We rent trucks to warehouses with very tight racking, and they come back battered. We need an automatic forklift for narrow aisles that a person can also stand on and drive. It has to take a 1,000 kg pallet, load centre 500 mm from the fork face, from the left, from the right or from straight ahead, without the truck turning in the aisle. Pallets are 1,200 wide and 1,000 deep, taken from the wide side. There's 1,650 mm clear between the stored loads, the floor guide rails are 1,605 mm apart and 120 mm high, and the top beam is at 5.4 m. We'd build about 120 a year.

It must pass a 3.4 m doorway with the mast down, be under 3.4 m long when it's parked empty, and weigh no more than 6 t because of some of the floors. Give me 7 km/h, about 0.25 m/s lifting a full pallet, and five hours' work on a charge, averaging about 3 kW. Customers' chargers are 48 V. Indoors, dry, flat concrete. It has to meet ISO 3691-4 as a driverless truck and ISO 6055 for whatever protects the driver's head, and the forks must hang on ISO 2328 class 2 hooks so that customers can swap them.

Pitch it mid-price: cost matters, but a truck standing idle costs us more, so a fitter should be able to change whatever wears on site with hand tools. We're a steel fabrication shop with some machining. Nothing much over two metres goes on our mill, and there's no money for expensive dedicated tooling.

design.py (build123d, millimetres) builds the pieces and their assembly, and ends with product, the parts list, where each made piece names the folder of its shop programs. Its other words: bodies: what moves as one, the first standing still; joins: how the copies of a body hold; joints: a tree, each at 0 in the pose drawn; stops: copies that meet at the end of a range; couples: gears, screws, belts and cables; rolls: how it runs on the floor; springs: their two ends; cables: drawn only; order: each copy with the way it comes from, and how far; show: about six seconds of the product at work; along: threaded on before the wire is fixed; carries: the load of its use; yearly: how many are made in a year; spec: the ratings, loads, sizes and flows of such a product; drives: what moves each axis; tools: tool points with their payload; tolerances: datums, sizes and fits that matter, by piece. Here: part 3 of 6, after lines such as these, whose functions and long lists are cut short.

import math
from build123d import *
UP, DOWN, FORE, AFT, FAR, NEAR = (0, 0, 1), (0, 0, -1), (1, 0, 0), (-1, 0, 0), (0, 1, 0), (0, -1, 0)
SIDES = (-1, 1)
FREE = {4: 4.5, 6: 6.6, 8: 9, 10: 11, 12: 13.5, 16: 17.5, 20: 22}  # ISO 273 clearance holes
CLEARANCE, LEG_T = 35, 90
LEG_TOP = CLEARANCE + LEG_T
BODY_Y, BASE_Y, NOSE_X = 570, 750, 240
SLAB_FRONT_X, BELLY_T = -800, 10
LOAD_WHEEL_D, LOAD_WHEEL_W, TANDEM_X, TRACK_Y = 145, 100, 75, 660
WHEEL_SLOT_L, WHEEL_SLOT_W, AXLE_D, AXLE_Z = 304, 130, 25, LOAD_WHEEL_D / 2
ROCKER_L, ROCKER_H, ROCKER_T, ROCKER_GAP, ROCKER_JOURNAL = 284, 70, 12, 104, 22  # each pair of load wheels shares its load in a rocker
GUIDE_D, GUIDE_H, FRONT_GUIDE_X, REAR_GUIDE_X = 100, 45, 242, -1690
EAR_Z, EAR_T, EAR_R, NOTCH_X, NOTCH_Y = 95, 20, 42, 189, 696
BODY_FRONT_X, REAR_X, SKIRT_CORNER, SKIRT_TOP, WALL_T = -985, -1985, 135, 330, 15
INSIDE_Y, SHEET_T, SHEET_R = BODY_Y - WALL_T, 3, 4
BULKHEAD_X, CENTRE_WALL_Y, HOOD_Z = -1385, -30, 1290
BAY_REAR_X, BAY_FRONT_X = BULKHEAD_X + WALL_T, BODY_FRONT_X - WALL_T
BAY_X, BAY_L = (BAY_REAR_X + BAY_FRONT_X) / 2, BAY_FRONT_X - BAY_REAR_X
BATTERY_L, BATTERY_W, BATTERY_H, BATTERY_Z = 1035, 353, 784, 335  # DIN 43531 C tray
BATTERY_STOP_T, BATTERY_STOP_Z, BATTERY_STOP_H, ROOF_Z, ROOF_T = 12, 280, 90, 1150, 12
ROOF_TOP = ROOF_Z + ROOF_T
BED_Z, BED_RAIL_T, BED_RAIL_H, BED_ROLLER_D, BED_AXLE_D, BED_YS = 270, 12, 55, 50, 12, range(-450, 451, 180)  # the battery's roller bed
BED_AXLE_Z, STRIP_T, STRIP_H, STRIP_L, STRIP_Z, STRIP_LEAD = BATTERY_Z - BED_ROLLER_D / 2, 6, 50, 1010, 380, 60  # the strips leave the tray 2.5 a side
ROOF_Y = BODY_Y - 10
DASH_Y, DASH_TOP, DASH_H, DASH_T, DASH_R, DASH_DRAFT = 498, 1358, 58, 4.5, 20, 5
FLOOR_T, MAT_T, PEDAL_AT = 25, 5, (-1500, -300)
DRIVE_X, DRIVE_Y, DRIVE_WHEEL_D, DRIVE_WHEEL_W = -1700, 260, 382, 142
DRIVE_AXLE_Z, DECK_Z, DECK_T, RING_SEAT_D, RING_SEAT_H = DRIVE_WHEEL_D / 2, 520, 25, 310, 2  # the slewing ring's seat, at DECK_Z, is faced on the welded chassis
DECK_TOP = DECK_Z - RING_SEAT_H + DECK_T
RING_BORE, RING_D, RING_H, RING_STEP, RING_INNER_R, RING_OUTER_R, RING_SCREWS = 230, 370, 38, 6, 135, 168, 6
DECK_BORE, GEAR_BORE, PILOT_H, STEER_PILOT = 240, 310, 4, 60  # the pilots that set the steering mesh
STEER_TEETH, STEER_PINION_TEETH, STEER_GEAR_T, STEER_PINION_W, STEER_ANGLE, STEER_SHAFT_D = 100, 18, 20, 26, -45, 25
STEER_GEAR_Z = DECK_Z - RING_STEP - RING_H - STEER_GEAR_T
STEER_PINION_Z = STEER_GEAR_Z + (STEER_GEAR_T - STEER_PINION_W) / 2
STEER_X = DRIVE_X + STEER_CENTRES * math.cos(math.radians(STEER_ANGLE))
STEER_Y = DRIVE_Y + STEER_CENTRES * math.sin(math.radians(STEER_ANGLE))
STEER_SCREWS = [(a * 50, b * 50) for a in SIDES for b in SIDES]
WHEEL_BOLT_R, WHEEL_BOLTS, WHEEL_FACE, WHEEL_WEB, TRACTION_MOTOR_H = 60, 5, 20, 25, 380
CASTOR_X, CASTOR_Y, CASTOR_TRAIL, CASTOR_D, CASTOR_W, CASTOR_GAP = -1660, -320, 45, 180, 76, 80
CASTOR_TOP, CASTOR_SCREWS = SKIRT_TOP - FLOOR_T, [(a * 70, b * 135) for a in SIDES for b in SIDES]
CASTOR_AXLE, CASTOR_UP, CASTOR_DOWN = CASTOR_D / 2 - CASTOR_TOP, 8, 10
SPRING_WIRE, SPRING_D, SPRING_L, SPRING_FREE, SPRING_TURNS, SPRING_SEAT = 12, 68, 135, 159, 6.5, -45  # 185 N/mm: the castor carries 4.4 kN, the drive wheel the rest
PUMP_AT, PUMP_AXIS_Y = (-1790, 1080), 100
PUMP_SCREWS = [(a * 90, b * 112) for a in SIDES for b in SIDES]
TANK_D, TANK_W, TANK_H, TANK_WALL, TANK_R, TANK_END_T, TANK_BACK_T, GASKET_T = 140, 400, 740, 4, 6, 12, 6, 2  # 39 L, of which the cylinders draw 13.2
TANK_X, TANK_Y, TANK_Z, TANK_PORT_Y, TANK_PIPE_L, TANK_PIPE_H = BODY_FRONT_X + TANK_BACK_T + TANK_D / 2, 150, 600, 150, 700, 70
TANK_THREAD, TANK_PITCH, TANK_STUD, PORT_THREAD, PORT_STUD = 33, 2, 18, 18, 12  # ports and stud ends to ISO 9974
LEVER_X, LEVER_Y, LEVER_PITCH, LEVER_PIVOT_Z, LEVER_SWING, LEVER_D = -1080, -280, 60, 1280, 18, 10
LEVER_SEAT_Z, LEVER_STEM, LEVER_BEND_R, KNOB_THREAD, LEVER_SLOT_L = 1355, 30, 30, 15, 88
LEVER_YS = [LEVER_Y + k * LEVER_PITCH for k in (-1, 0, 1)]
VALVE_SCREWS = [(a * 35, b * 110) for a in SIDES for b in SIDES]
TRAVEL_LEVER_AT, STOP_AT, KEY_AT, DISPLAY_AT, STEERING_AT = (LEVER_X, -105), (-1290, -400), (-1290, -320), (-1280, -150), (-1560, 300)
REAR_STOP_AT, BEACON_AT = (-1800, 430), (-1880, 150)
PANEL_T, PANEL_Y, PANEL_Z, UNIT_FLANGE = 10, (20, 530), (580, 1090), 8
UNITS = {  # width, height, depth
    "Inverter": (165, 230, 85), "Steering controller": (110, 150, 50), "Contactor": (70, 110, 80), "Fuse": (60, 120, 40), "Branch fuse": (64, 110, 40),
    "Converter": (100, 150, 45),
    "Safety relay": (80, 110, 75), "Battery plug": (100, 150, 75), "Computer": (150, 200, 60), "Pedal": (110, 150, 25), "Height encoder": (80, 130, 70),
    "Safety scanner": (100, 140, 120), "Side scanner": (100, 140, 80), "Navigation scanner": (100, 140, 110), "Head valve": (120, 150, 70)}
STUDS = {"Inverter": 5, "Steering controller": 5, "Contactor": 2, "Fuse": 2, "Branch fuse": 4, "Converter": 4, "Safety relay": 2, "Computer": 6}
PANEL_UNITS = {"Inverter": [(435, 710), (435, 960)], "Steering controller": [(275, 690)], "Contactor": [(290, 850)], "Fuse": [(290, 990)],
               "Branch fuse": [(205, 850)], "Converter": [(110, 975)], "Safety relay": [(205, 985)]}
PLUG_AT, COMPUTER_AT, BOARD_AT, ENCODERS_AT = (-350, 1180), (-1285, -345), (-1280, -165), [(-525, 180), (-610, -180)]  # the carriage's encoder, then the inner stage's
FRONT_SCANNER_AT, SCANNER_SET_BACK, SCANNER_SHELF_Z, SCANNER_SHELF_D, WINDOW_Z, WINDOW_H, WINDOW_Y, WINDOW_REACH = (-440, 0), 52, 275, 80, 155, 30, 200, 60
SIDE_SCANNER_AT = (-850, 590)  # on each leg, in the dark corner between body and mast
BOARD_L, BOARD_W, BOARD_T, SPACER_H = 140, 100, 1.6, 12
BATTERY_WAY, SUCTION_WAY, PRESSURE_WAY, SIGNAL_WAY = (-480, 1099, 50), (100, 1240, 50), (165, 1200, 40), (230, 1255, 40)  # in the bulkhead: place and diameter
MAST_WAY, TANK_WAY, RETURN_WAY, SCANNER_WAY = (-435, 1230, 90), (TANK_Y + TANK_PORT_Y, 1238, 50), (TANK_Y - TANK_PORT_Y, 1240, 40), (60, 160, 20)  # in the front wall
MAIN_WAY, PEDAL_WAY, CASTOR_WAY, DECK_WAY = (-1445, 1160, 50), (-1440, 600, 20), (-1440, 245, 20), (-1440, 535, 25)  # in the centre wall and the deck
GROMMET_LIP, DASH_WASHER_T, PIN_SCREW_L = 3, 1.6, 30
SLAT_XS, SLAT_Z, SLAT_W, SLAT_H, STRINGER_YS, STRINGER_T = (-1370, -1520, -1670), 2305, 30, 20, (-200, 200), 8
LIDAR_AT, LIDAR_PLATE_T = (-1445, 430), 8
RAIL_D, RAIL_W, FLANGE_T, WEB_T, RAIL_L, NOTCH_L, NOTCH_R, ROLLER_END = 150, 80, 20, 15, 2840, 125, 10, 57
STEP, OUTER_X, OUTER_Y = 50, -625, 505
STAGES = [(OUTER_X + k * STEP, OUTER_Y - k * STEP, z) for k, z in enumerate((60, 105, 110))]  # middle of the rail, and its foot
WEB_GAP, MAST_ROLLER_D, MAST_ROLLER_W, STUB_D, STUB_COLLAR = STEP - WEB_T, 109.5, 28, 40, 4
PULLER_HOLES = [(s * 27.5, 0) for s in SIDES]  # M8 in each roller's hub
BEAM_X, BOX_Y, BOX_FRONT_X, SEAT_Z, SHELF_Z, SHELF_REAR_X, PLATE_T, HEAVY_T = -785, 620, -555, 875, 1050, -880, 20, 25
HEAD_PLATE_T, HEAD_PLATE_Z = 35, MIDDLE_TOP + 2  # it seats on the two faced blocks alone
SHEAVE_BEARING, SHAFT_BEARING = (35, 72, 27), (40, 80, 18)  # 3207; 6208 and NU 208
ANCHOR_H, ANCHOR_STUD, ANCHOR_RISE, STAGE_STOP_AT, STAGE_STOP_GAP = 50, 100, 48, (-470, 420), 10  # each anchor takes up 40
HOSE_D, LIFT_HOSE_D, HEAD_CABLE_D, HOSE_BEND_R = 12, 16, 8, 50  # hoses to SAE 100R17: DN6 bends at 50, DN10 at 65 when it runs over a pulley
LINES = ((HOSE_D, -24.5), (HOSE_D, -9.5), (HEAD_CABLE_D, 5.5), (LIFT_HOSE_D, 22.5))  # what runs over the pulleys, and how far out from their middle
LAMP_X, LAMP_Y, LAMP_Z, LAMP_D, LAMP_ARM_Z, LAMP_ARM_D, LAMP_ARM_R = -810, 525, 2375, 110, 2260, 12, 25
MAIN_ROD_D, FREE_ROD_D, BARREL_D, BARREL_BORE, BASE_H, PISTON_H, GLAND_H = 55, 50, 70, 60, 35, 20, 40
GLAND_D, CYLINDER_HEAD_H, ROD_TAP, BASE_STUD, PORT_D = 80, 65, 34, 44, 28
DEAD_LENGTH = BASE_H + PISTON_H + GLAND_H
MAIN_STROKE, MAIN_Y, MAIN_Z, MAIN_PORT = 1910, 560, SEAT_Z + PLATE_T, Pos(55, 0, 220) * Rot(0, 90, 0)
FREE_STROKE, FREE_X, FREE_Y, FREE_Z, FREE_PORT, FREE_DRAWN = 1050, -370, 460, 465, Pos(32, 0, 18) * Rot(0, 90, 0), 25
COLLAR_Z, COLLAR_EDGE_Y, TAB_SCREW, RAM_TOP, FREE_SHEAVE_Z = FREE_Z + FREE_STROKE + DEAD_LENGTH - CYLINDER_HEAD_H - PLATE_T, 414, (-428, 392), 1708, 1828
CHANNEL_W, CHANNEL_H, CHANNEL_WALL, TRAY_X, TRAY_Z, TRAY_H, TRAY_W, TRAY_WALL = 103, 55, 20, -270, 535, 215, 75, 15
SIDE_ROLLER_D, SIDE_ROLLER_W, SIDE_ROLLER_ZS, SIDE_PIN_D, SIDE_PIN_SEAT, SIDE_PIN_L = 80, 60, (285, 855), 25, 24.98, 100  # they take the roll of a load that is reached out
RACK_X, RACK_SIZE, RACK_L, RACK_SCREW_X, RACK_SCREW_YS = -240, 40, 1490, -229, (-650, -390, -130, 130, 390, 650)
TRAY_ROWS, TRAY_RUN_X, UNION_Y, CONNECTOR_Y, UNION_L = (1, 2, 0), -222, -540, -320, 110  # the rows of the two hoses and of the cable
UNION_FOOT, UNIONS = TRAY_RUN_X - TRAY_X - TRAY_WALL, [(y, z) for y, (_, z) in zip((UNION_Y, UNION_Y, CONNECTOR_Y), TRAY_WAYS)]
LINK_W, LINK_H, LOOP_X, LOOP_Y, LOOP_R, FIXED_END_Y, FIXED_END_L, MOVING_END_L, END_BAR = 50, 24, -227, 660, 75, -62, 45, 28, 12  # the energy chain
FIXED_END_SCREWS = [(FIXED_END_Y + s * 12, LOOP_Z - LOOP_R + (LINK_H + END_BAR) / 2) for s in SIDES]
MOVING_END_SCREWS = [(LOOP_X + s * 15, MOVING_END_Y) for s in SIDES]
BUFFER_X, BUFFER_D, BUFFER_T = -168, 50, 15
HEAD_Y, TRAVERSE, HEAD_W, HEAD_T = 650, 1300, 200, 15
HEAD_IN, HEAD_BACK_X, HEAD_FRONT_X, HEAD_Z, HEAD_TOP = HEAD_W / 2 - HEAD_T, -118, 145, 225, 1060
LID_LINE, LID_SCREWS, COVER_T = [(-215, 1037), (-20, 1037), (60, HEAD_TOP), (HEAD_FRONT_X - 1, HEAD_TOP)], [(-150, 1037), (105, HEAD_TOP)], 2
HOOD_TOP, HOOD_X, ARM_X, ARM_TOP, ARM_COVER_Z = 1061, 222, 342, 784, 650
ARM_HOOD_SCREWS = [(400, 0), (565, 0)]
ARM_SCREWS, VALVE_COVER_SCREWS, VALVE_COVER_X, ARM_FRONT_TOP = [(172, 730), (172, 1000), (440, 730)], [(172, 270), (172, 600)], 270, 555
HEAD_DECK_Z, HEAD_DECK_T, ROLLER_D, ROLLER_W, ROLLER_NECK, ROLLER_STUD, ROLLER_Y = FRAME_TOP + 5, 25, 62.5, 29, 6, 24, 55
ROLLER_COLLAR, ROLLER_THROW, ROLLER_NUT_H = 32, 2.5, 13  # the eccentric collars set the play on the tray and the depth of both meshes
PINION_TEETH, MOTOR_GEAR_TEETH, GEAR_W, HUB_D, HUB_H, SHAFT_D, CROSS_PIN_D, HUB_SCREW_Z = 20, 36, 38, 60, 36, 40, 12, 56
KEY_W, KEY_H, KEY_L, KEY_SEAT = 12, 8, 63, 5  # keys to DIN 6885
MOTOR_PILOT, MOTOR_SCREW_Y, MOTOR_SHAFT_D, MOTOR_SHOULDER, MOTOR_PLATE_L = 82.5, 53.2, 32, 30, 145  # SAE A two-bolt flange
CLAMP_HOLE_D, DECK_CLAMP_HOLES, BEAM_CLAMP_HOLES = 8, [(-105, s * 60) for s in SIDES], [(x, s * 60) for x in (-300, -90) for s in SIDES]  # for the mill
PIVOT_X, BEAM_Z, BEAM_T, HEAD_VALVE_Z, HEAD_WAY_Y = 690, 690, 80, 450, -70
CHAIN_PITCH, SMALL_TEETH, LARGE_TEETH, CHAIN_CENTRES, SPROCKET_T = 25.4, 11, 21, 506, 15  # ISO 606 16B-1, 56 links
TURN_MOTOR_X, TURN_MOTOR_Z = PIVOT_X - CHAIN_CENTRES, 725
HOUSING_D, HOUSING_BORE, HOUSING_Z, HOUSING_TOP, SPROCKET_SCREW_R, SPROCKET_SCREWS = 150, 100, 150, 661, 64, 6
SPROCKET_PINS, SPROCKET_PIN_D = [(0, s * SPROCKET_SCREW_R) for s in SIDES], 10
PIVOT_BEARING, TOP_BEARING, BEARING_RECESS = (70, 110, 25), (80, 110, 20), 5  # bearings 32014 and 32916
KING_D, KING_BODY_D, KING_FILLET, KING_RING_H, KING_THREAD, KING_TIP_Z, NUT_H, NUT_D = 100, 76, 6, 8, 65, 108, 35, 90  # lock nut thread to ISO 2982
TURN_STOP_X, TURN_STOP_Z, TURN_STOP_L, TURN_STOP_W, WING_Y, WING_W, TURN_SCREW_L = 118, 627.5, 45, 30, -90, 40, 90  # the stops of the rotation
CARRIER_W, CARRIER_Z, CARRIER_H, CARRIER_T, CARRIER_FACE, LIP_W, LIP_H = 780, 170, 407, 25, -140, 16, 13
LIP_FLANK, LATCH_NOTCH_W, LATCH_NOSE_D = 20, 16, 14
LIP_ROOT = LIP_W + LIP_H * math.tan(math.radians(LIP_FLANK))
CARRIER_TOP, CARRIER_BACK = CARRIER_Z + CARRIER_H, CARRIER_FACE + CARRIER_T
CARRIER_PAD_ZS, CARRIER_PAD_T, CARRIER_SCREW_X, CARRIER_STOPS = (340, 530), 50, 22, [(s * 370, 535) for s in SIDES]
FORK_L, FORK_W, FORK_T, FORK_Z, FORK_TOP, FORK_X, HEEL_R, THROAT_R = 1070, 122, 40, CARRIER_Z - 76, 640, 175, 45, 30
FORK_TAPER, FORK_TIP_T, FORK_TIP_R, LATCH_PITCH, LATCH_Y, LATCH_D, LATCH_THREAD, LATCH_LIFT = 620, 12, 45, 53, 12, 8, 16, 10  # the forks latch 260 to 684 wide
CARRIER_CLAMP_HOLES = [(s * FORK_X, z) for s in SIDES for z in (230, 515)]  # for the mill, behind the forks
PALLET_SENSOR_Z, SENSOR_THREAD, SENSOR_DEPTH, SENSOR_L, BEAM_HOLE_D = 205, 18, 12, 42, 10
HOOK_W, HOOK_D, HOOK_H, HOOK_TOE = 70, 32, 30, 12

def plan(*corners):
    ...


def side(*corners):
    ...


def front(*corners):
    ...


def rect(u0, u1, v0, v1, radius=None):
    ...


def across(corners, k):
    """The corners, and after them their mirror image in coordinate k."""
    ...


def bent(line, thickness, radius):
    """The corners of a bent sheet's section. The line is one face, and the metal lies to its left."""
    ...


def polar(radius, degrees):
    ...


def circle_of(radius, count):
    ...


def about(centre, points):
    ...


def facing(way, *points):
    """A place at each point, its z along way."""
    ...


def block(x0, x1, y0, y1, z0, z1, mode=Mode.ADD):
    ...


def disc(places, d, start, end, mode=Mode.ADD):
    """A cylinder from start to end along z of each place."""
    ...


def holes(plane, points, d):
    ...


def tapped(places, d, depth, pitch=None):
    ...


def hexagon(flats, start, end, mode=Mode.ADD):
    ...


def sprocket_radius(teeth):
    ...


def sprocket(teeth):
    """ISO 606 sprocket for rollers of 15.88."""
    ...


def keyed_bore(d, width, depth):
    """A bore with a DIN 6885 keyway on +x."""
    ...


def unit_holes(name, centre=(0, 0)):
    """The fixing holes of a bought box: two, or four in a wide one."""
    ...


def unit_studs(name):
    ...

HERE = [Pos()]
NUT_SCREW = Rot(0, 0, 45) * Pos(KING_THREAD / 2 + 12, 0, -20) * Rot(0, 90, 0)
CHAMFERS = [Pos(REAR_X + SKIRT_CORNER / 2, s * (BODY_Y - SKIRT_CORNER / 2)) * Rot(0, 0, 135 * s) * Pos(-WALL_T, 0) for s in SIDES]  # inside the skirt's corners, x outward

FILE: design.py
def make_rotation_stop():  # hangs under the arm's beam
    with BuildPart() as stop:
        extrude(plan(*rect(-TURN_STOP_L / 2, TURN_STOP_L / 2, -TURN_STOP_W / 2, TURN_STOP_W / 2)), TURN_STOP_Z - 17.5 - BEAM_Z)
    return stop.part


def make_stop_wing():  # its two screws square the forks to the racks
    with BuildPart() as wing:
        extrude(plan(*rect(-TURN_STOP_X - 22, TURN_STOP_X + 22, WING_Y, WING_Y + WING_W, 6)), HEAVY_T / 2, both=True)
        Hole(HOUSING_D / 2)
        holes(Plane.XZ, [(s * TURN_STOP_X, 0) for s in SIDES], 12)
    return wing.part


def make_pivot_sprocket():
    with BuildPart() as wheel:
        extrude(sprocket(LARGE_TEETH), SPROCKET_T, dir=UP)
        Hole(KING_D / 2 + 1)
        holes(Plane.XY, circle_of(SPROCKET_SCREW_R, SPROCKET_SCREWS), FREE[8])
        holes(Plane.XY, SPROCKET_PINS, SPROCKET_PIN_D)
    return wheel.part


def make_carrier_pad():
    with BuildPart() as pad:
        extrude(plan(*rect(-52, 52, CARRIER_BACK, -58)), CARRIER_PAD_T / 2, both=True)
        Hole(HOUSING_D / 2)
        tapped(facing(NEAR, *[(s * CARRIER_SCREW_X, CARRIER_BACK, 0) for s in SIDES]), 16, 26)
    return pad.part


HOOD_LINE = [(HEAD_FRONT_X, HOOD_TOP), (HOOD_X, HOOD_TOP), (ARM_X, ARM_TOP), (PIVOT_X + HEAD_W, ARM_TOP)]


def arm_plan(radius):
    with BuildSketch() as outline:
        add(plan(*rect(HEAD_FRONT_X, PIVOT_X, -radius, radius)))
        with Locations((PIVOT_X, 0)):
            Circle(radius)
    return outline.sketch


def make_arm_cover():
    with BuildPart() as cover:
        extrude(arm_plan(HEAD_W / 2 + COVER_T), HOOD_TOP)
        extrude(arm_plan(HEAD_W / 2), HOOD_TOP, mode=Mode.SUBTRACT)
        a, b, c, d = HOOD_LINE
        extrude(side(a, (*b, SHEET_R), (*c, SHEET_R + COVER_T), d, (d[0], ARM_COVER_Z), (a[0], ARM_COVER_Z)), HEAD_W, both=True, mode=Mode.INTERSECT)
        holes(Plane.XZ, ARM_SCREWS, FREE[6])
    return cover.part


def make_arm_hood():
    with BuildPart() as hood:
        extrude(side(*bent(HOOD_LINE, COVER_T, SHEET_R)), HEAD_W / 2 + COVER_T, both=True)
        extrude(arm_plan(HEAD_W / 2 + COVER_T), 2 * HOOD_TOP, mode=Mode.INTERSECT)
        holes(Plane.XY, ARM_HOOD_SCREWS, FREE[6])
    return hood.part


def make_valve_cover():
    with BuildPart() as cover:
        extrude(Pos(0, 0, HEAD_Z) * plan(*bent(across([(HEAD_FRONT_X, HEAD_W / 2), (VALVE_COVER_X, HEAD_W / 2)], 1), COVER_T, SHEET_R)), ARM_COVER_Z - HEAD_Z - 4)
        holes(Plane.XZ, VALVE_COVER_SCREWS, FREE[6])
    return cover.part


def make_arm_lid():
    with BuildPart() as lid:
        extrude(side(*bent(LID_LINE, COVER_T, SHEET_R)), HEAD_W / 2, both=True)
        holes(Plane.XY, [(x, s * (HEAD_IN + HEAD_T / 2)) for x, _ in LID_SCREWS for s in SIDES], FREE[6])
    return lid.part


# ======================================================================== fork carrier

def make_fork_carrier():
    """ISO 2328 class 2; y = 0 is its face."""
    with BuildPart() as carrier:
        x = CARRIER_W / 2
        with BuildSketch(Plane.XZ):
            add(plan(*across([(x, CARRIER_Z, 4), (x, 285, 15), (x - 52, 285, 25), (x - 52, 485, 25), (x, 485, 15), (x, CARRIER_TOP, 4)], 0)))
            with Locations(*[(s * FORK_X, 380) for s in SIDES]):
                RectangleRounded(186, 150, 50, mode=Mode.SUBTRACT)
            with Locations(*[(s * (FORK_X + k * LATCH_PITCH), CARRIER_TOP) for s in SIDES for k in range(-2, 3)]):
                RectangleRounded(LATCH_NOTCH_W, 2 * LIP_H, 2, mode=Mode.SUBTRACT)
        extrude(amount=-CARRIER_T)
        for z, root in ((CARRIER_Z, CARRIER_Z + LIP_H), (CARRIER_TOP, CARRIER_TOP - LIP_H)):
            extrude(front((LIP_W, z), (CARRIER_T, z), (CARRIER_T, root), (LIP_ROOT, root)), x, both=True, mode=Mode.SUBTRACT)
        with Locations(*facing(NEAR, *[(s * CARRIER_SCREW_X, 0, z) for s in SIDES for z in CARRIER_PAD_ZS])):
            CounterBoreHole(FREE[16] / 2, 13, 16)
        holes(Plane.XZ, CARRIER_STOPS, 12)
        holes(Plane.XZ, CARRIER_CLAMP_HOLES, CLAMP_HOLE_D)
        holes(Plane.XZ, [(0, PALLET_SENSOR_Z)], BEAM_HOLE_D)
        tapped(facing(FAR, (0, CARRIER_T, PALLET_SENSOR_Z)), SENSOR_THREAD, SENSOR_DEPTH + 1, 1)
    return carrier.part


# ======================================================================== bought parts, to their outer sizes

def make_fastener(name):
    standard, size = FASTENERS[name].split()
    d, _, length = size.lstrip("M").partition("x")
    d, length = int(d), int(length or 0)
    with BuildPart() as fastener:
        if standard == "ISO7040":
            hexagon(1.5 * d, 0, 14.8)
            disc(HERE, 22.6, 14.8, 19.6)
            Hole(d / 2)
        elif standard == "ISO4035":
            hexagon({10: 16}.get(d, 1.5 * d), 0, d / 2)
            Hole(d / 2)
        else:
            disc(HERE, d, -length, 0)
        if standard == "ISO4762":
            disc(HERE, {4: 7, 6: 10, 8: 13, 10: 16}.get(d, 1.5 * d), 0, d)
            hexagon(0.83 * d, 0.45 * d, d, Mode.SUBTRACT)
        elif standard == "ISO7380":
            revolve(side((0, 0), (5.25, 0), (5.25, 0.5), (4.4, 2), (2.6, 3.3), (0, 3.3)), Axis.Z)
            hexagon(4, 1.2, 3.3, Mode.SUBTRACT)
        elif standard == "ISO4017":
            hexagon(1.5 * d, 0, 0.625 * d)
    return fastener.part


def ring(outside, bore, start, end, edge=None):
    with BuildPart() as part:
        revolve(side((bore / 2, start), (outside / 2, start, edge) if edge else (outside / 2, start), (outside / 2, end, edge) if edge else (outside / 2, end), (bore / 2, end)), Axis.Z)
    return part.part


def make_load_wheel():
    return ring(LOAD_WHEEL_D, 62.2, -LOAD_WHEEL_W / 2, LOAD_WHEEL_W / 2, 5)


def make_load_wheel_bearing():
    return ring(62, AXLE_D, 0.15 - ROCKER_GAP / 2, ROCKER_GAP / 2 - 0.15)


def make_rocker_bush():
    return ring(AXLE_D + 0.04, ROCKER_JOURNAL, -ROCKER_T / 2, ROCKER_T / 2)


def make_guide_roller():
    return ring(GUIDE_D, 47.2, -8 - GUIDE_H, -8, 6)


def make_guide_roller_stud():
    with BuildPart() as stud:
        disc(HERE, 47, -8 - GUIDE_H, 0)
        disc(HERE, 20, 0, EAR_T)
    return stud.part


def make_castor_plate():
    with BuildPart() as plate:
        extrude(plan(*rect(-100, 100, -150, 150, 15)), -15)
        holes(Plane.XY, CASTOR_SCREWS, FREE[12])
        disc(HERE, 60, -30, -15)
    return plate.part

def make_castor_fork():
    """Its leg holds the spring, and its slots end the slider's travel."""
    with BuildPart() as fork:
        rear, fore = -CASTOR_TRAIL - 42, 42 - CASTOR_TRAIL
        disc(HERE, 140, SPRING_SEAT, -15.2)
        extrude(side((rear, -30), (rear, CASTOR_AXLE - 42, 10), (fore, CASTOR_AXLE - 42, 10), (55, SPRING_SEAT), (55, -30)), CASTOR_GAP / 2 - 1, both=True)
        disc(HERE, 60.2, -30.2, 0, Mode.SUBTRACT)
        disc([Pos(-CASTOR_TRAIL, 0)], SPRING_D + 2, -CASTOR_TOP, SPRING_SEAT, Mode.SUBTRACT)
        extrude(Pos(-CASTOR_TRAIL, 0, CASTOR_AXLE) * side(*rect(-20.1, 20.1, -20 - CASTOR_DOWN, 20 + CASTOR_UP, 20)), CASTOR_GAP, both=True, mode=Mode.SUBTRACT)
    return fork.part


def make_castor_slider():
    """About the axle."""
    with BuildPart() as slider:
        disc(HERE, SPRING_D + 1.8, -28, SPRING_SEAT - SPRING_L - CASTOR_AXLE)
        disc([Rot(90, 0, 0)], 40, 0.2 - CASTOR_GAP / 2, CASTOR_GAP / 2 - 0.2)
        holes(Plane.XZ, [(0, 0)], 30.2)
    return slider.part


def make_castor_spring():
    """As it is fitted; its closed ends are left out."""
    with BuildPart() as spring:
        with BuildLine():
            coil = Helix((SPRING_L - SPRING_WIRE) / SPRING_TURNS, SPRING_L - SPRING_WIRE, (SPRING_D - SPRING_WIRE) / 2, center=(0, 0, SPRING_WIRE / 2))
        with BuildSketch(Plane(coil @ 0, z_dir=coil % 0)):
            Circle(SPRING_WIRE / 2)
        sweep(is_frenet=True)
    return spring.part


def make_castor_wheels():
    with BuildPart() as wheels:
        inner = CASTOR_GAP / 2
        revolve(side(*across([(0, inner + CASTOR_W), (CASTOR_D / 2, inner + CASTOR_W, 6), (CASTOR_D / 2, inner, 6), (15, inner)], 1)), Axis.Z)
    return wheels.part


def make_drive_gear_case():
    with BuildPart() as case:
        flange = STEER_GEAR_Z - 20
        disc(HERE, RING_D, flange, STEER_GEAR_Z)
        add(ring(GEAR_BORE - 0.05, GEAR_BORE - 20, STEER_GEAR_Z, STEER_GEAR_Z + PILOT_H))
        disc(HERE, 260, DRIVE_WHEEL_D + 12, flange)
        extrude(front((80, flange), (80, DRIVE_AXLE_Z), (165, DRIVE_AXLE_Z), (130, flange)), 60, both=True)
        disc(facing(FAR, (0, 0, DRIVE_AXLE_Z)), 210, 80, 165)
        disc(facing(FAR, (0, 0, DRIVE_AXLE_Z)), 130, 165, 187)
        disc(facing(FAR, (0, 0, DRIVE_AXLE_Z)), 80.2, 80, 120, Mode.SUBTRACT)
        disc([Pos(*p) for p in circle_of(RING_OUTER_R, RING_SCREWS)], 12, flange, STEER_GEAR_Z, Mode.SUBTRACT)
    return case.part


def make_traction_motor():
    with BuildPart() as motor:
        disc(HERE, 210, 0, TRACTION_MOTOR_H)
        for z in range(120, 300, 30):
            add(ring(220, 200, z, z + 12), mode=Mode.SUBTRACT)
        disc([Pos(*polar(92, a), TRACTION_MOTOR_H) for a in (-25, 0, 25)], 12, 0, 20)
    return motor.part


def make_traction_brake():
    return ring(160, 30, 0, 60, 4)


def make_drive_hub():
    """About the axle, with z toward the gear case."""
    with BuildPart() as hub:
        disc(HERE, 160, WHEEL_FACE, 60)
        disc(HERE, 80, WHEEL_FACE - WHEEL_WEB, 119.8)
        disc([Pos(*p) for p in circle_of(WHEEL_BOLT_R, WHEEL_BOLTS)], 16, WHEEL_FACE, 60, Mode.SUBTRACT)
    return hub.part


def make_drive_wheel():
    with BuildPart() as wheel:
        r, z, web = DRIVE_WHEEL_D / 2, DRIVE_WHEEL_W / 2, WHEEL_FACE - WHEEL_WEB
        revolve(side((40.05, web), (125, web), (135, -z), (r, -z, 10), (r, z, 10), (135, z), (125, WHEEL_FACE), (40.05, WHEEL_FACE)), Axis.Z)
        holes(Plane.XY, circle_of(WHEEL_BOLT_R, WHEEL_BOLTS), FREE[16])
    return wheel.part


def make_slewing_inner_ring():
    with BuildPart() as inner:
        add(ring(300, RING_BORE, -RING_H, 0))
        add(ring(DECK_BORE - 0.05, RING_BORE, 0, PILOT_H))
        holes(Plane.XY, circle_of(RING_INNER_R, RING_SCREWS), 12)
    return inner.part


def make_slewing_outer_ring():
    with BuildPart() as outer:
        add(ring(RING_D, 300.2, -RING_H, 0))
        add(ring(GEAR_BORE - 0.05, 300.2, -RING_H - PILOT_H, -RING_H))
        with PolarLocations(RING_OUTER_R, RING_SCREWS):
            CounterBoreHole(FREE[12] / 2, 10, 13)
    return outer.part


def make_steering_motor():
    with BuildPart() as motor:
        extrude(plan(*rect(-60, 60, -60, 60, 8)), 12)
        holes(Plane.XY, STEER_SCREWS, FREE[8])
        disc(HERE, 105, 12, 120)
        disc(HERE, 95, 120, 260)
        disc(HERE, 58, 260, 290)
        disc(HERE, STEER_PILOT - 0.03, -40, 0)
        disc(HERE, 34.2, -40, -20, Mode.SUBTRACT)
    return motor.part


def keyed_shaft(d, key, root, shoulder, length):
    with BuildPart() as shaft:
        disc(HERE, d + 9, root, shoulder)
        disc(HERE, d - 0.02, shoulder, shoulder + length)
        block(0, d / 2 + 3, 0.02 - key / 2, key / 2 - 0.02, shoulder + 2, shoulder + length - 2)
        disc(HERE, 10, shoulder + length - 22, shoulder + length, Mode.SUBTRACT)
    return shaft.part


STEER_SHOULDER = DECK_TOP - STEER_PINION_Z - STEER_PINION_W


def make_steering_shaft():
    return keyed_shaft(STEER_SHAFT_D, 8, 20.2, STEER_SHOULDER, STEER_PINION_W - 1)


def make_orbital_motor():
    with BuildPart() as motor:
        with BuildSketch():
            SlotOverall(134, 36, rotation=90)
            Circle(47)
        extrude(amount=-18)
        holes(Plane.XY, [(0, s * MOTOR_SCREW_Y) for s in SIDES], 12)
        disc(HERE, 92, -200, -18)
        disc(HERE, 58, -235, -200)
        block(0, 54, -28, 28, -85, -30)
        disc(HERE, MOTOR_PILOT, 0, 6)
        disc(HERE, MOTOR_SHAFT_D + 9.2, -15, 6, Mode.SUBTRACT)
    return motor.part


def make_orbital_shaft():
    return keyed_shaft(MOTOR_SHAFT_D, 10, -14.8, MOTOR_SHOULDER, GEAR_W - 1)


def make_motor_sprocket():
    with BuildPart() as wheel:
        start = TURN_MOTOR_Z - MOTOR_SHOULDER - HOUSING_TOP - SPROCKET_T
        disc(HERE, 58, 0, GEAR_W)
        extrude(Pos(0, 0, start) * sprocket(SMALL_TEETH), SPROCKET_T, dir=UP)
        keyed_bore(MOTOR_SHAFT_D, 10, 3.3)
    return wheel.part


def make_rotation_chain():
    """Its links are drawn as one band."""
    def loop(out):
        small, large = sprocket_radius(SMALL_TEETH) + out, sprocket_radius(LARGE_TEETH) + out
        angle = 90 + math.degrees(math.asin((large - small) / CHAIN_CENTRES))
        with BuildSketch() as band:
            Circle(large)
            with Locations((-CHAIN_CENTRES, 0)):
                Circle(small)
            add(plan(*across([polar(large, angle), *about((-CHAIN_CENTRES, 0), [polar(small, angle)])], 1)))
        return band.sketch

    with BuildPart() as chain:
        extrude(Pos(0, 0, -9) * (loop(10.54) - loop(-10.54)), SPROCKET_T + 18)
        disc(facing(FORE, (-130, 76, SPROCKET_T / 2)), 26, -35, 35)  # the tensioner, which stays between the sprockets
        extrude(Pos(0, 0, -0.5) * loop(6.4), SPROCKET_T + 1, mode=Mode.SUBTRACT)
    return chain.part


def make_pump_unit():
    """Its foot is on z = 0, and its axis along x."""
    with BuildPart() as unit:
        axis = facing(FORE, (0, 0, PUMP_AXIS_Y - CENTRE_WALL_Y - WALL_T))
        extrude(plan(*rect(-110, 110, -130, 130, 10)), 15)
        holes(Plane.XY, PUMP_SCREWS, FREE[12])
        block(-110, 110, -50, 50, 15, 50)
        disc(axis, 190, -140, 170)
        disc(axis, 100, 170, 280)
    return unit.part


def lever_pocket(place, barrel_d, width, stem_d):
    """The room for a lever's pivot; its walls stop the lever."""
    reach = stem_d / 2 / math.cos(math.radians(LEVER_SWING))
    disc([place * Rot(90, 0, 0)], barrel_d + 0.2, -width / 2 - 0.1, width / 2 + 0.1, Mode.SUBTRACT)
    extrude(place * side(*across([(reach, 0), (reach + 40 * math.tan(math.radians(LEVER_SWING)), 40)], 0)), width / 2 + 0.1, both=True, mode=Mode.SUBTRACT)


def make_valve_bank():
    with BuildPart() as bank:
        pivot = LEVER_PIVOT_Z - ROOF_TOP
        extrude(plan(*rect(-50, 50, -122, 122, 8)), UNIT_FLANGE)
        holes(Plane.XY, VALVE_SCREWS, FREE[8])
        block(-45, 45, -95, 95, UNIT_FLANGE, pivot + 30)
        for y in LEVER_YS:
            disc(facing(AFT, *[(0, y - LEVER_Y, z) for z in (35, 80)]), 36, 45, 100)
            lever_pocket(Pos(0, y - LEVER_Y, pivot), 30, 30, 18)
    return bank.part


def make_lever_pivot():
    with BuildPart() as pivot:
        seat = LEVER_SEAT_Z - LEVER_PIVOT_Z
        disc([Rot(90, 0, 0)], 30, -15, 15)
        disc(HERE, 18, 0, seat + KNOB_THREAD)
        disc(HERE, LEVER_D, seat, seat + KNOB_THREAD, Mode.SUBTRACT)
    return pivot.part


def make_lever_knob():
    with BuildPart() as knob:
        revolve(side((LEVER_D / 2, -KNOB_THREAD), (8, -KNOB_THREAD), (14, 30, 9), (0, 30), (0, 0), (LEVER_D / 2, 0)), Axis.Z)
    return knob.part


def panel_neck():
    """For a 22.5 hole, to IEC 60947-5-1."""
    disc(HERE, 22, -18, 0)
    disc(HERE, 19, -40, -18)


def make_travel_switch():
    with BuildPart() as switch:
        panel_neck()
        revolve(side((0, 0), (34, 0), (24, 28, 4), (0, 28)), Axis.Z)
        lever_pocket(Pos(0, 0, 12), 16, 16, 9)
    return switch.part


def make_travel_lever():
    with BuildPart() as handle:
        disc([Rot(90, 0, 0)], 16, -8, 8)
        revolve(side((0, 0), (4.5, 0), (4.5, 85), (8, 125, 5), (0, 125)), Axis.Z)
    return handle.part


def make_stop_button():
    with BuildPart() as button:
        panel_neck()
        revolve(side((0, 0), (15, 0), (15, 6), (10, 6), (10, 14), (20, 14), (20, 26, 8), (0, 26)), Axis.Z)
    return button.part


def make_key_switch():
    with BuildPart() as switch:
        panel_neck()
        disc(HERE, 30, 0, 8)
        extrude(side((-10, 8), (10, 8), (10, 26, 6), (-10, 26, 6)), 1.5, both=True)
    return switch.part


def make_warning_beacon():
    with BuildPart() as beacon:
        panel_neck()
        revolve(side((0, 0), (35, 0), (35, 25), (32, 25), (30, 80, 15), (0, 80)), Axis.Z)
    return beacon.part


def make_display():
    with BuildPart() as display:
        panel_neck()
        extrude(plan(*rect(-55, 55, -80, 80, 8)), 16)
        block(-45, 45, -70, 70, 15, 16, Mode.SUBTRACT)
    return display.part


def make_steering_sensor():
    with BuildPart() as sensor:
        panel_neck()
        disc(HERE, 70, 0, 28)
        disc(HERE, 16.2, 6, 28, Mode.SUBTRACT)
    return sensor.part


def make_steering_wheel():
    with BuildPart() as wheel:
        disc(HERE, 16, 6.2, 34)
        disc(HERE, 60, 34, 56)
        add(ring(220, 180, 38, 60, 8))
        for k in range(3):
            extrude(Pos(0, 0, 42) * Rot(0, 0, 120 * k) * plan(*rect(0, 95, -12, 12)), 12)
        disc([Pos(-98, 0)], 30, 58, 95)
    return wheel.part


def make_panel_nut():
    with BuildPart() as nut:
        hexagon(30, 0, 7)
        Hole(11)
    return nut.part


def box_unit(name, head=False):
    """A box on a flange, with its power studs, a signal socket, or a scanner's head."""
    width, height, depth = UNITS[name]
    with BuildPart() as unit:
        extrude(plan(*rect(-width / 2, width / 2, -height / 2, height / 2, 6)), UNIT_FLANGE)
        holes(Plane.XY, unit_holes(name), FREE[6])
        body = depth / 2 if head else depth - 10 if name in STUDS else depth
        extrude(plan(*rect(2 - width / 2, width / 2 - 2, 18 - height / 2, height / 2 - 18, 8)), body)
        if name in STUDS:
            disc(unit_studs(name), 10, -10, 0)
            block(-12, 12, 26 - height / 2, 42 - height / 2, body, depth)
        if head:
            disc(HERE, 80, body, depth)
    return unit.part


def make_inverter():
    return box_unit("Inverter")


def make_steering_controller():
    return box_unit("Steering controller")


def make_contactor():
    return box_unit("Contactor")


def make_fuse():
    return box_unit("Fuse")


def make_branch_fuse():
    return box_unit("Branch fuse")


def make_converter():
    return box_unit("Converter")


def make_safety_relay():
    return box_unit("Safety relay")


def make_battery_plug():
    return box_unit("Battery plug")


def make_computer():
    return box_unit("Computer")


def make_pedal():
    return box_unit("Pedal")


def make_height_encoder():
    return box_unit("Height encoder")


def make_head_valve():
    return box_unit("Head valve")


def make_safety_scanner():
    return box_unit("Safety scanner", head=True)


def make_side_scanner():
    return box_unit("Side scanner", head=True)


def make_navigation_scanner():
    return box_unit("Navigation scanner", head=True)


def make_pallet_sensor():
    with BuildPart() as sensor:
        disc(HERE, SENSOR_THREAD, -SENSOR_DEPTH, 0)
        hexagon(24, 0, 4)
        disc(HERE, 17, 4, SENSOR_L - SENSOR_DEPTH)
    return sensor.part


def make_board_spacer():
    with BuildPart() as spacer:
        hexagon(7, 0, SPACER_H)
        disc(HERE, 4, -8, 0)
        disc(HERE, 4, SPACER_H - 8, SPACER_H, Mode.SUBTRACT)
    return spacer.part


HOOD_SPACER_H = ARM_TOP - BEAM_Z - BEAM_T


def make_hood_spacer():
    with BuildPart() as spacer:
        hexagon(10, 0, HOOD_SPACER_H)
        disc(HERE, 6, -10, 0)
        disc(HERE, 6, HOOD_SPACER_H - 10, HOOD_SPACER_H, Mode.SUBTRACT)
    return spacer.part


CELL_TOP, TERMINAL_Z = BATTERY_H - 50, BATTERY_WAY[1] - 11


def make_battery():
    with BuildPart() as battery:
        x, y = BATTERY_W / 2, BATTERY_L / 2
        block(-x, x, -y, y, 0, BATTERY_H)
        block(-x, x, 6 - y, y - 6, CELL_TOP + 5, BATTERY_H, Mode.SUBTRACT)
        block(6 - x, x - 6, 6 - y, y - 6, CELL_TOP - 10, BATTERY_H, Mode.SUBTRACT)
        holes(Plane.XZ, [(0, BATTERY_H - 25)], 25)
        with Locations((0, 0, CELL_TOP)):
            with GridLocations(168, 84, 2, 12):
                Box(162, 80, 20, align=(Align.CENTER, Align.CENTER, Align.MAX))
                Cylinder(14, 30)
            with GridLocations(110, 168, 3, 6):
                Box(20, 104, 16)
        for s in SIDES:  # the capped terminals, below the tray's rim and 50 under the roof (EN 1175)
            block(84 * s - 15, 84 * s + 15, BATTERY_WAY[0] - 12, BATTERY_WAY[0] + 12, CELL_TOP, TERMINAL_Z - BATTERY_Z + 10)
    return battery.part


def make_bed_roller():
    return ring(BED_ROLLER_D, BED_AXLE_D + 0.2, 3 + BED_RAIL_T - BAY_L / 2, BAY_L / 2 - BED_RAIL_T - 3, 2)


def make_bed_axle():
    with BuildPart() as axle:
        end, collar = BAY_L / 2 - 1, BAY_L / 2 - BED_RAIL_T - 0.3
        revolve(side(*across([(0, end), (BED_AXLE_D / 2, end), (BED_AXLE_D / 2, collar), (10, collar), (10, collar - 2.5), (BED_AXLE_D / 2, collar - 2.5)], 1)), Axis.Z)
    return axle.part


def grommet(d, wall):
    """For a hole of d; z = 0 is the middle of the wall."""
    with BuildPart() as part:
        r, z = d / 2, wall / 2
        revolve(side((r - GROMMET_LIP, z + 2, 1), (r + GROMMET_LIP, z + 2, 1), (r + GROMMET_LIP, z), (r, z), (r, -z), (r + 0.8, -z), (r - 0.5, -z - 3), (r - GROMMET_LIP, -z - 3)), Axis.Z)
    return part.part


def make_mast_grommet():
    return grommet(MAST_WAY[2], WALL_T)


def make_battery_grommet():
    return grommet(BATTERY_WAY[2], WALL_T)


def make_signal_grommet():
    return grommet(SIGNAL_WAY[2], WALL_T)


def make_pedal_grommet():
    return grommet(PEDAL_WAY[2], WALL_T)


def make_roof_seal():
    """Keeps the battery's gas from under the dash; as the cover presses it."""
    with BuildPart() as seal:
        Box(BAY_L, BODY_Y - SHEET_T - ROOF_Y, ROOF_T)
    return seal.part


def make_dash_washer():
    return ring(18, 6.4, 0, DASH_WASHER_T)


def make_filler_cap():
    with BuildPart() as cap:
        disc(HERE, TANK_THREAD, -TANK_END_T, 0)
        disc(HERE, 50, 0, 25)
        disc(HERE, 4, -250, -TANK_END_T)
    return cap.part


def make_tank_pipe():
    with BuildPart() as pipe:
        disc(HERE, 29, -TANK_PIPE_L, -TANK_STUD)
        disc(HERE, TANK_THREAD, -TANK_STUD, 0)
        hexagon(41, 0, 25)
        disc(HERE, 40, 25, TANK_PIPE_H)
        Hole(12.5)
    return pipe.part


def fitting(length):
    with BuildPart() as part:
        disc(HERE, PORT_THREAD, -PORT_STUD, 0)
        hexagon(24, 0, min(length, 45))
        if length > 45:
            disc(HERE, 21, 45, length)
            Hole(4.5)
    return part.part


def make_burst_valve():
    return fitting(100)


def make_tank_plug():
    return fitting(10)


def barrel(rod_d, stroke, port):
    """z = 0 is under its base. The head holds a U-ring, guide rings, a wiper and a bleed screw."""
    with BuildPart() as tube:
        top = stroke + DEAD_LENGTH
        disc(HERE, 16, -BASE_STUD, 0)
        disc(HERE, BARREL_D, 0, top)
        disc(HERE, GLAND_D, top - CYLINDER_HEAD_H, top)
        disc(facing(FORE, (0, 0, top - CYLINDER_HEAD_H + 12)), 10, 0, GLAND_D / 2 + 10)
        disc([port], PORT_D, -22, 0)
        disc([port], PORT_D + 1, 0, 10, Mode.SUBTRACT)
        disc([port], PORT_THREAD, -PORT_STUD - 2, 0, Mode.SUBTRACT)
        disc(HERE, BARREL_BORE, BASE_H, top - GLAND_H, Mode.SUBTRACT)
        disc(HERE, rod_d + 0.1, top - GLAND_H, top, Mode.SUBTRACT)
    return tube.part


def make_main_barrel():
    return barrel(MAIN_ROD_D, MAIN_STROKE, MAIN_PORT)


def make_free_barrel():
    return barrel(FREE_ROD_D, FREE_STROKE, FREE_PORT)


def rod(d, length):
    with BuildPart() as bar:
        disc(HERE, BARREL_BORE - 0.2, 0, PISTON_H)
        disc(HERE, d, PISTON_H, length)
        disc(HERE, 16, length - ROD_TAP, length, Mode.SUBTRACT)
    return bar.part


MAIN_ROD_L, FREE_ROD_L = HEAD_PLATE_Z - MAIN_Z - BASE_H, RAM_TOP - FREE_Z - FREE_DRAWN - BASE_H


def make_main_rod():
    return rod(MAIN_ROD_D, MAIN_ROD_L)


def make_free_rod():
    return rod(FREE_ROD_D, FREE_ROD_L)


def make_mast_roller():
    return ring(MAST_ROLLER_D, 70.2, 0.3, MAST_ROLLER_W, 1.5)


def roller_hub(pad):
    """pad: with the side pad that slides on the next rail's web."""
    with BuildPart() as hub:
        disc(HERE, 70, 0, MAST_ROLLER_W + 1)
        if pad:
            disc(HERE, 60, MAST_ROLLER_W, WEB_GAP - STUB_COLLAR - 0.55)
        disc(HERE, STUB_D, 0, MAST_ROLLER_W - 1.5, Mode.SUBTRACT)
        holes(Plane.XY, PULLER_HOLES, 8)
    return hub.part


def make_mast_roller_hub():
    return roller_hub(pad=True)


def make_carriage_roller():
    return make_mast_roller()


def make_carriage_roller_hub():
    return roller_hub(pad=False)


def make_side_roller():
    return ring(SIDE_ROLLER_D, 45.2, -SIDE_ROLLER_W / 2, SIDE_ROLLER_W / 2, 2)


def make_side_roller_sleeve():
    return ring(45, SIDE_PIN_D + 0.04, -SIDE_ROLLER_W / 2 - 0.8, SIDE_ROLLER_W / 2 + 0.8)


def make_side_roller_pin():
    with BuildPart() as pin:
        r, end = SIDE_PIN_D / 2 + 0.01, SIDE_PIN_L / 2
        revolve(side(*across([(0, end), (r - 1, end), (r, end - 3)], 1)), Axis.Z)
    return pin.part


def make_head_roller():
    return ring(ROLLER_D, 40.2, ROLLER_NECK, ROLLER_NECK + ROLLER_W, 2)


def make_head_roller_stud():
    with BuildPart() as stud:
        disc(HERE, 40, 0, ROLLER_NECK + ROLLER_W)
        disc(HERE, 44, 0, ROLLER_NECK - 0.5)
        disc([Pos(ROLLER_THROW, 0)], ROLLER_COLLAR - 0.05, 2 - HEAD_DECK_T, 0)
        disc(HERE, ROLLER_STUD, -HEAD_DECK_T - ROLLER_NUT_H, 0)
        hexagon(14, ROLLER_NECK + ROLLER_W - 10, ROLLER_NECK + ROLLER_W, Mode.SUBTRACT)
    return stud.part


def make_roller_nut():
    with BuildPart() as nut:
        disc(HERE, 44, 0, 3)
        hexagon(36, 3, ROLLER_NUT_H)
        Hole(ROLLER_STUD / 2)
    return nut.part


def make_sheave_inner_ring():
    return ring(50, SHEAVE_BEARING[0], -SHEAVE_BEARING[2] / 2, SHEAVE_BEARING[2] / 2)


def make_sheave_outer_ring():
    return ring(SHEAVE_BEARING[1], 50.2, -SHEAVE_BEARING[2] / 2, SHEAVE_BEARING[2] / 2, 1)


def make_shaft_inner_ring():
    return ring(56, SHAFT_BEARING[0], 0, SHAFT_BEARING[2])


def make_shaft_outer_ring():
    return ring(SHAFT_BEARING[1], 56.2, 0, SHAFT_BEARING[2], 1)


def make_floating_inner_ring():
    """The shaft hangs in its upper bearing; this plain ring slides in the lower one's rollers, and so takes up the length of the welded head."""
    return ring(49.5, SHAFT_BEARING[0], 0, SHAFT_BEARING[2])


def make_floating_outer_ring():
    return ring(SHAFT_BEARING[1], 49.6, 0, SHAFT_BEARING[2], 1)


def cone(bearing, small):
    """z = 0 is the side of the housing's shoulder; small is the radius of the rollers' small end."""
    bore, _, width = bearing
    with BuildPart() as part:
        revolve(side((bore / 2, 2), (small, 2), (51, width), (bore / 2, width)), Axis.Z)
    return part.part


def cup(bearing, small):
    _, outside, width = bearing
    with BuildPart() as part:
        slope = (51 - small) / (width - 2)
        revolve(side((small + 0.15 - 2 * slope, 0), (outside / 2, 0), (outside / 2, width - 5), (51.15 - 5 * slope, width - 5)), Axis.Z)
    return part.part


def make_pivot_cone():
    return cone(PIVOT_BEARING, 45)


def make_pivot_cup():
    return cup(PIVOT_BEARING, 45)


def make_top_cone():
    return cone(TOP_BEARING, 47)


def make_top_cup():
    return cup(TOP_BEARING, 47)


def make_pivot_nut():
    with BuildPart() as nut:
        disc(HERE, NUT_D, -NUT_H, 0)
        Hole(KING_THREAD / 2)
        with Locations((0, 0, -NUT_H / 2 - 6)):
            with PolarLocations(NUT_D / 2, 4):
                Box(9, 12, NUT_H, mode=Mode.SUBTRACT)
        disc([NUT_SCREW], 8, -15, 2, Mode.SUBTRACT)
    return nut.part


def spring_pin(d, length):
    """As it sits in its drilled hole; free, it is 0.5 thicker."""
    with BuildPart() as pin:
        r = d / 2 + 0.02
        revolve(side((0.22 * d, 0), (r - 0.4, 0), (r, 1.5), (r, length - 1.5), (r - 0.4, length), (0.22 * d, length)), Axis.Z)
    return pin.part


def make_pinion_key():
    with BuildPart() as key:
        with BuildSketch(Plane.YZ):
            SlotOverall(KEY_L, KEY_W + 0.02, rotation=90)
        extrude(amount=KEY_H)
    return key.part


def make_rack_pin():
    return spring_pin(CROSS_PIN_D, RACK_SIZE + CHANNEL_WALL)


def make_sprocket_pin():
    return spring_pin(SPROCKET_PIN_D, 2 * SPROCKET_T)


def make_wire_end():
    with BuildPart() as end:
        hexagon(10, 0, 8)
        disc(HERE, 6, -9, 0)
    return end.part


def make_chain_anchor():
    with BuildPart() as anchor:
        disc(HERE, 16, -ANCHOR_STUD, 0)
        block(-14, 14, -14, 14, 0, ANCHOR_H)
    return anchor.part


def make_hose_clamp():
    with BuildPart() as clamp:
        block(0, 40, -50, 50, -25, 25)
        for d, out in LINES:
            holes(Plane.XY, [(22, -out)], d)
        holes(Plane.YZ, [(s * 40, 0) for s in SIDES], FREE[6])
    return clamp.part


def in_line(bore, *outline):
    """A coupling along y, on a tapped foot; z = 0 is the foot's sole."""
    with BuildPart() as part:
        revolve(Pos(0, 0, UNION_FOOT) * plan(*across([(0, UNION_L / 2), *outline], 1)), Axis((0, 0, UNION_FOOT), FAR))
        block(-11, 11, -16, 16, 0, UNION_FOOT + 11)
        holes(Plane.XZ, [(0, UNION_FOOT)], bore)
        disc(HERE, 6, 0, 12, Mode.SUBTRACT)
    return part.part


def make_hose_union():
    return in_line(HOSE_D, (9.5, UNION_L / 2))


def make_cable_connector():
    return in_line(HEAD_CABLE_D, (7, UNION_L / 2), (10.5, 35))


def chain_end(length):
    """An end bracket of the energy chain, about the lines that pass through it."""
    block(-LINK_W / 2, LINK_W / 2, -length / 2, length / 2, -LINK_H / 2, LINK_H / 2)
    block(4 - LINK_W / 2, LINK_W / 2 - 4, -length / 2, length / 2, 3 - LINK_H / 2, LINK_H / 2 - 3, Mode.SUBTRACT)


FIXED_END_FOOT = TRAY_X + TRAY_WALL - LOOP_X
FIXED_END_TAPS = facing(AFT, *[(FIXED_END_FOOT, y - FIXED_END_Y, (LINK_H + END_BAR) / 2) for y, _ in FIXED_END_SCREWS])
MOVING_END_TAPS = facing(DOWN, *[(x - LOOP_X, 0, -LINK_H / 2 - END_BAR) for x, _ in MOVING_END_SCREWS])


def make_fixed_chain_end():
    with BuildPart() as end:
        chain_end(FIXED_END_L)
        block(FIXED_END_FOOT, LINK_W / 2, -FIXED_END_L / 2, FIXED_END_L / 2, LINK_H / 2, LINK_H / 2 + END_BAR)
        disc(FIXED_END_TAPS, 6, -12, 0, Mode.SUBTRACT)
    return end.part


def make_moving_chain_end():
    with BuildPart() as end:
        chain_end(MOVING_END_L)
        block(-LINK_W / 2, LINK_W / 2, -MOVING_END_L / 2, MOVING_END_L / 2, -LINK_H / 2 - END_BAR, -LINK_H / 2)
        disc(MOVING_END_TAPS, 6, -12, 0, Mode.SUBTRACT)
    return end.part


def make_work_lamp():
    with BuildPart() as lamp:
        r = LAMP_D / 2
        revolve(plan((0, 28), (r - 18, 28, 8), (r, 0, 15), (r, -26), (r - 8, -26), (r - 8, -20), (0, -20)), Axis.Y)
        disc(HERE, 22, -r - 15, 5 - r)
        disc(HERE, LAMP_ARM_D, -r - 15, 5 - r, Mode.SUBTRACT)
    return lamp.part


def make_lamp_lens():
    with BuildPart() as lens:
        disc(facing(NEAR, (0, 0, 0)), LAMP_D - 16, 20, 28)
    return lens.part


def make_end_buffer():
    with BuildPart() as buffer:
        disc(HERE, BUFFER_D, 0, BUFFER_T)
        disc(HERE, 10, -14, 0)
    return buffer.part


def make_fork():
    """Forged, with an upset heel and both hooks; y = 0 is the shank's back."""
    with BuildPart() as fork:
        tip, blade = -FORK_T - FORK_L, FORK_Z + FORK_T
        extrude(front((tip, blade), (tip, blade - FORK_TIP_T), (tip + FORK_TAPER, FORK_Z), (0, FORK_Z, HEEL_R), (0, FORK_TOP), (-FORK_T, FORK_TOP), (-FORK_T, blade, THROAT_R)),
                FORK_W / 2, both=True)
        extrude(plan(*across([(FORK_W / 2, tip, FORK_TIP_R), (FORK_W / 2, 0)], 0)), FORK_TOP, mode=Mode.INTERSECT)
        hook = [(0, 0), (LIP_W + 0.5, 0), (LIP_W + 0.5 + HOOK_TOE * math.tan(math.radians(LIP_FLANK)), -HOOK_TOE), (HOOK_D, -HOOK_TOE), (HOOK_D, HOOK_H), (0, HOOK_H)]
        for z, way in ((CARRIER_TOP, 1), (CARRIER_Z - 0.5, -1)):
            extrude(front(*[(y, z + way * up) for y, up in hook]), HOOK_W / 2, both=True)
        disc([Pos(0, LATCH_Y, CARRIER_TOP)], LATCH_THREAD, -HOOK_TOE, HOOK_H, Mode.SUBTRACT)
    return fork.part


def make_fork_latch():
    with BuildPart() as latch:
        hexagon(19, 0, 8)
        disc(HERE, LATCH_THREAD, -20, 0)
        disc(HERE, 12, -14, LATCH_LIFT - 8, Mode.SUBTRACT)
        Hole(LATCH_D / 2 + 0.05)
    return latch.part


def make_latch_pin():
    with BuildPart() as pin:
        disc(HERE, 21, 8.2, 22)
        disc(HERE, 11.8, -14, -8)
        disc(HERE, LATCH_D, -HOOK_H, 10)
        disc(HERE, LATCH_NOSE_D, -HOOK_H - 9, -HOOK_H)
    return pin.part


# ======================================================================== where the copies stand; of a pair, the near one comes first

def pair(x, y, z):
    return [Pos(x, s * y, z) for s in SIDES]


def flipped(z):
    """A level plate that is drawn for the far side, and the same plate turned over for the near side."""
    return [Pos(0, 0, z) * Rot(180, 0, 0), Pos(0, 0, z)]


def outward(x, y, z, way=1):
    return [Pos(x, s * y, z) * Rot(-90 * s * way, 0, 0) for s in SIDES]


def on_top(z, points):
    return [Pos(*p, z) for p in points]


def under(z, points):
    return [Pos(*p, z) * OVER for p in points]


def on_rear(x, points):
    return [Location(Plane((x, *p), x_dir=NEAR, z_dir=AFT)) for p in points]


def in_bulkhead(*ways):
    return on_rear(BULKHEAD_X + WALL_T / 2, [way[:2] for way in ways])


def in_front_wall(*ways):
    return on_rear(BAY_FRONT_X + WALL_T / 2, [way[:2] for way in ways])


def in_centre_wall(*ways):
    return facing(NEAR, *[(x, CENTRE_WALL_Y + WALL_T / 2, z) for x, z, _ in ways])


def each(places, *moves):
    return [at * move for at in places for move in moves]


def raised(places, z):
    return each(places, Pos(0, 0, z))


def unit_screws(name, places):
    return each(places, *on_top(UNIT_FLANGE, unit_holes(name)))


OVER = Rot(180, 0, 0)
DRIVE, HEAD, PIVOT = Pos(DRIVE_X, DRIVE_Y), Pos(0, HEAD_Y), Pos(PIVOT_X, HEAD_Y)

DRIVE_AXLE = DRIVE * Pos(0, 0, DRIVE_AXLE_Z) * Rot(-90, 0, 0)
STEER_SHAFT = Pos(STEER_X, STEER_Y, DECK_TOP) * Rot(0, 0, STEER_ANGLE + 180) * OVER
CASTOR = Pos(CASTOR_X, CASTOR_Y, CASTOR_TOP)
PUMP = Pos(PUMP_AT[0], CENTRE_WALL_Y + WALL_T, PUMP_AT[1]) * Rot(-90, 0, 0)
CASTOR_SLIDER = CASTOR * Pos(-CASTOR_TRAIL, 0, CASTOR_AXLE)
TANK = Pos(TANK_X, TANK_Y, TANK_Z)
TANK_RIM, TANK_FLOOR = TANK * Pos(0, 0, TANK_H / 2), TANK * Pos(0, 0, -TANK_H / 2 - TANK_END_T)
TANK_TOP = TANK_RIM * Pos(0, 0, 2 * TANK_END_T + GASKET_T)
TANK_PIPES = each([TANK_TOP], *pair(0, TANK_PORT_Y, 0))  # return and suction
LOAD_WHEELS = [at for x in SIDES for at in outward(x * TANDEM_X, TRACK_Y, AXLE_Z)]
ROCKER_PINS = outward(0, TRACK_Y, AXLE_Z, -1) + outward(0, TRACK_Y, AXLE_Z)
ROCKER_PLATES = [Pos(at.position) * Rot(90, 0, 0) for at in raised(ROCKER_PINS, (ROCKER_GAP + ROCKER_T) / 2)]  # all with their set screws below
BED_ROLLERS = [Pos(BAY_X, y, BED_AXLE_Z) * Rot(0, 90, 0) for y in BED_YS]
GUIDES = pair(FRONT_GUIDE_X, BASE_Y, EAR_Z) + pair(REAR_GUIDE_X, BASE_Y, EAR_Z)
GUIDE_ARMS = [GUIDES[2] * Rot(0, 0, 180), GUIDES[3]]
LEVER_SEATS = [Pos(LEVER_X, y, LEVER_SEAT_Z) for y in LEVER_YS]
PANEL_PLACES = {name: on_rear(BULKHEAD_X - PANEL_T, centres) for name, centres in PANEL_UNITS.items()}
UNIT_PLACES = {"Battery plug": on_rear(BULKHEAD_X, [PLUG_AT]), "Computer": on_top(ROOF_TOP, [COMPUTER_AT]), "Pedal": on_top(SKIRT_TOP, [PEDAL_AT]),
               "Height encoder": on_top(CLEARANCE + BELLY_T, ENCODERS_AT),
               "Safety scanner": each(CHAMFERS, Pos(-SCANNER_SET_BACK, 0, SCANNER_SHELF_Z) * OVER) + on_top(CLEARANCE + BELLY_T, [FRONT_SCANNER_AT]),
               "Side scanner": [at * Rot(0, 0, 90 * s) for s, at in zip(SIDES, pair(*SIDE_SCANNER_AT, LEG_TOP))],
               "Navigation scanner": on_top(SLAT_Z + SLAT_H / 2 + LIDAR_PLATE_T, [LIDAR_AT]),
               "Head valve": [Location(Plane((HEAD_FRONT_X, HEAD_Y, HEAD_VALVE_Z), x_dir=FAR, z_dir=FORE))]}
DASH_DEVICES = on_top(DASH_TOP, [TRAVEL_LEVER_AT, STOP_AT, KEY_AT, DISPLAY_AT])
HOOD_DEVICES = on_top(HOOD_Z + SHEET_T, [STEERING_AT, REAR_STOP_AT, BEACON_AT])


def rails(stage):
    x, y, z = STAGES[stage]
    return pair(x, y, z + RAIL_L / 2)


def rail_stubs(stage, way):
    x, y, z = STAGES[stage]
    return outward(x + way * STEP, y - way * WEB_T / 2, z + RAIL_L / 2 + way * (RAIL_L / 2 - ROLLER_END), -way)


UPENDED = Rot(0, 180, 0)
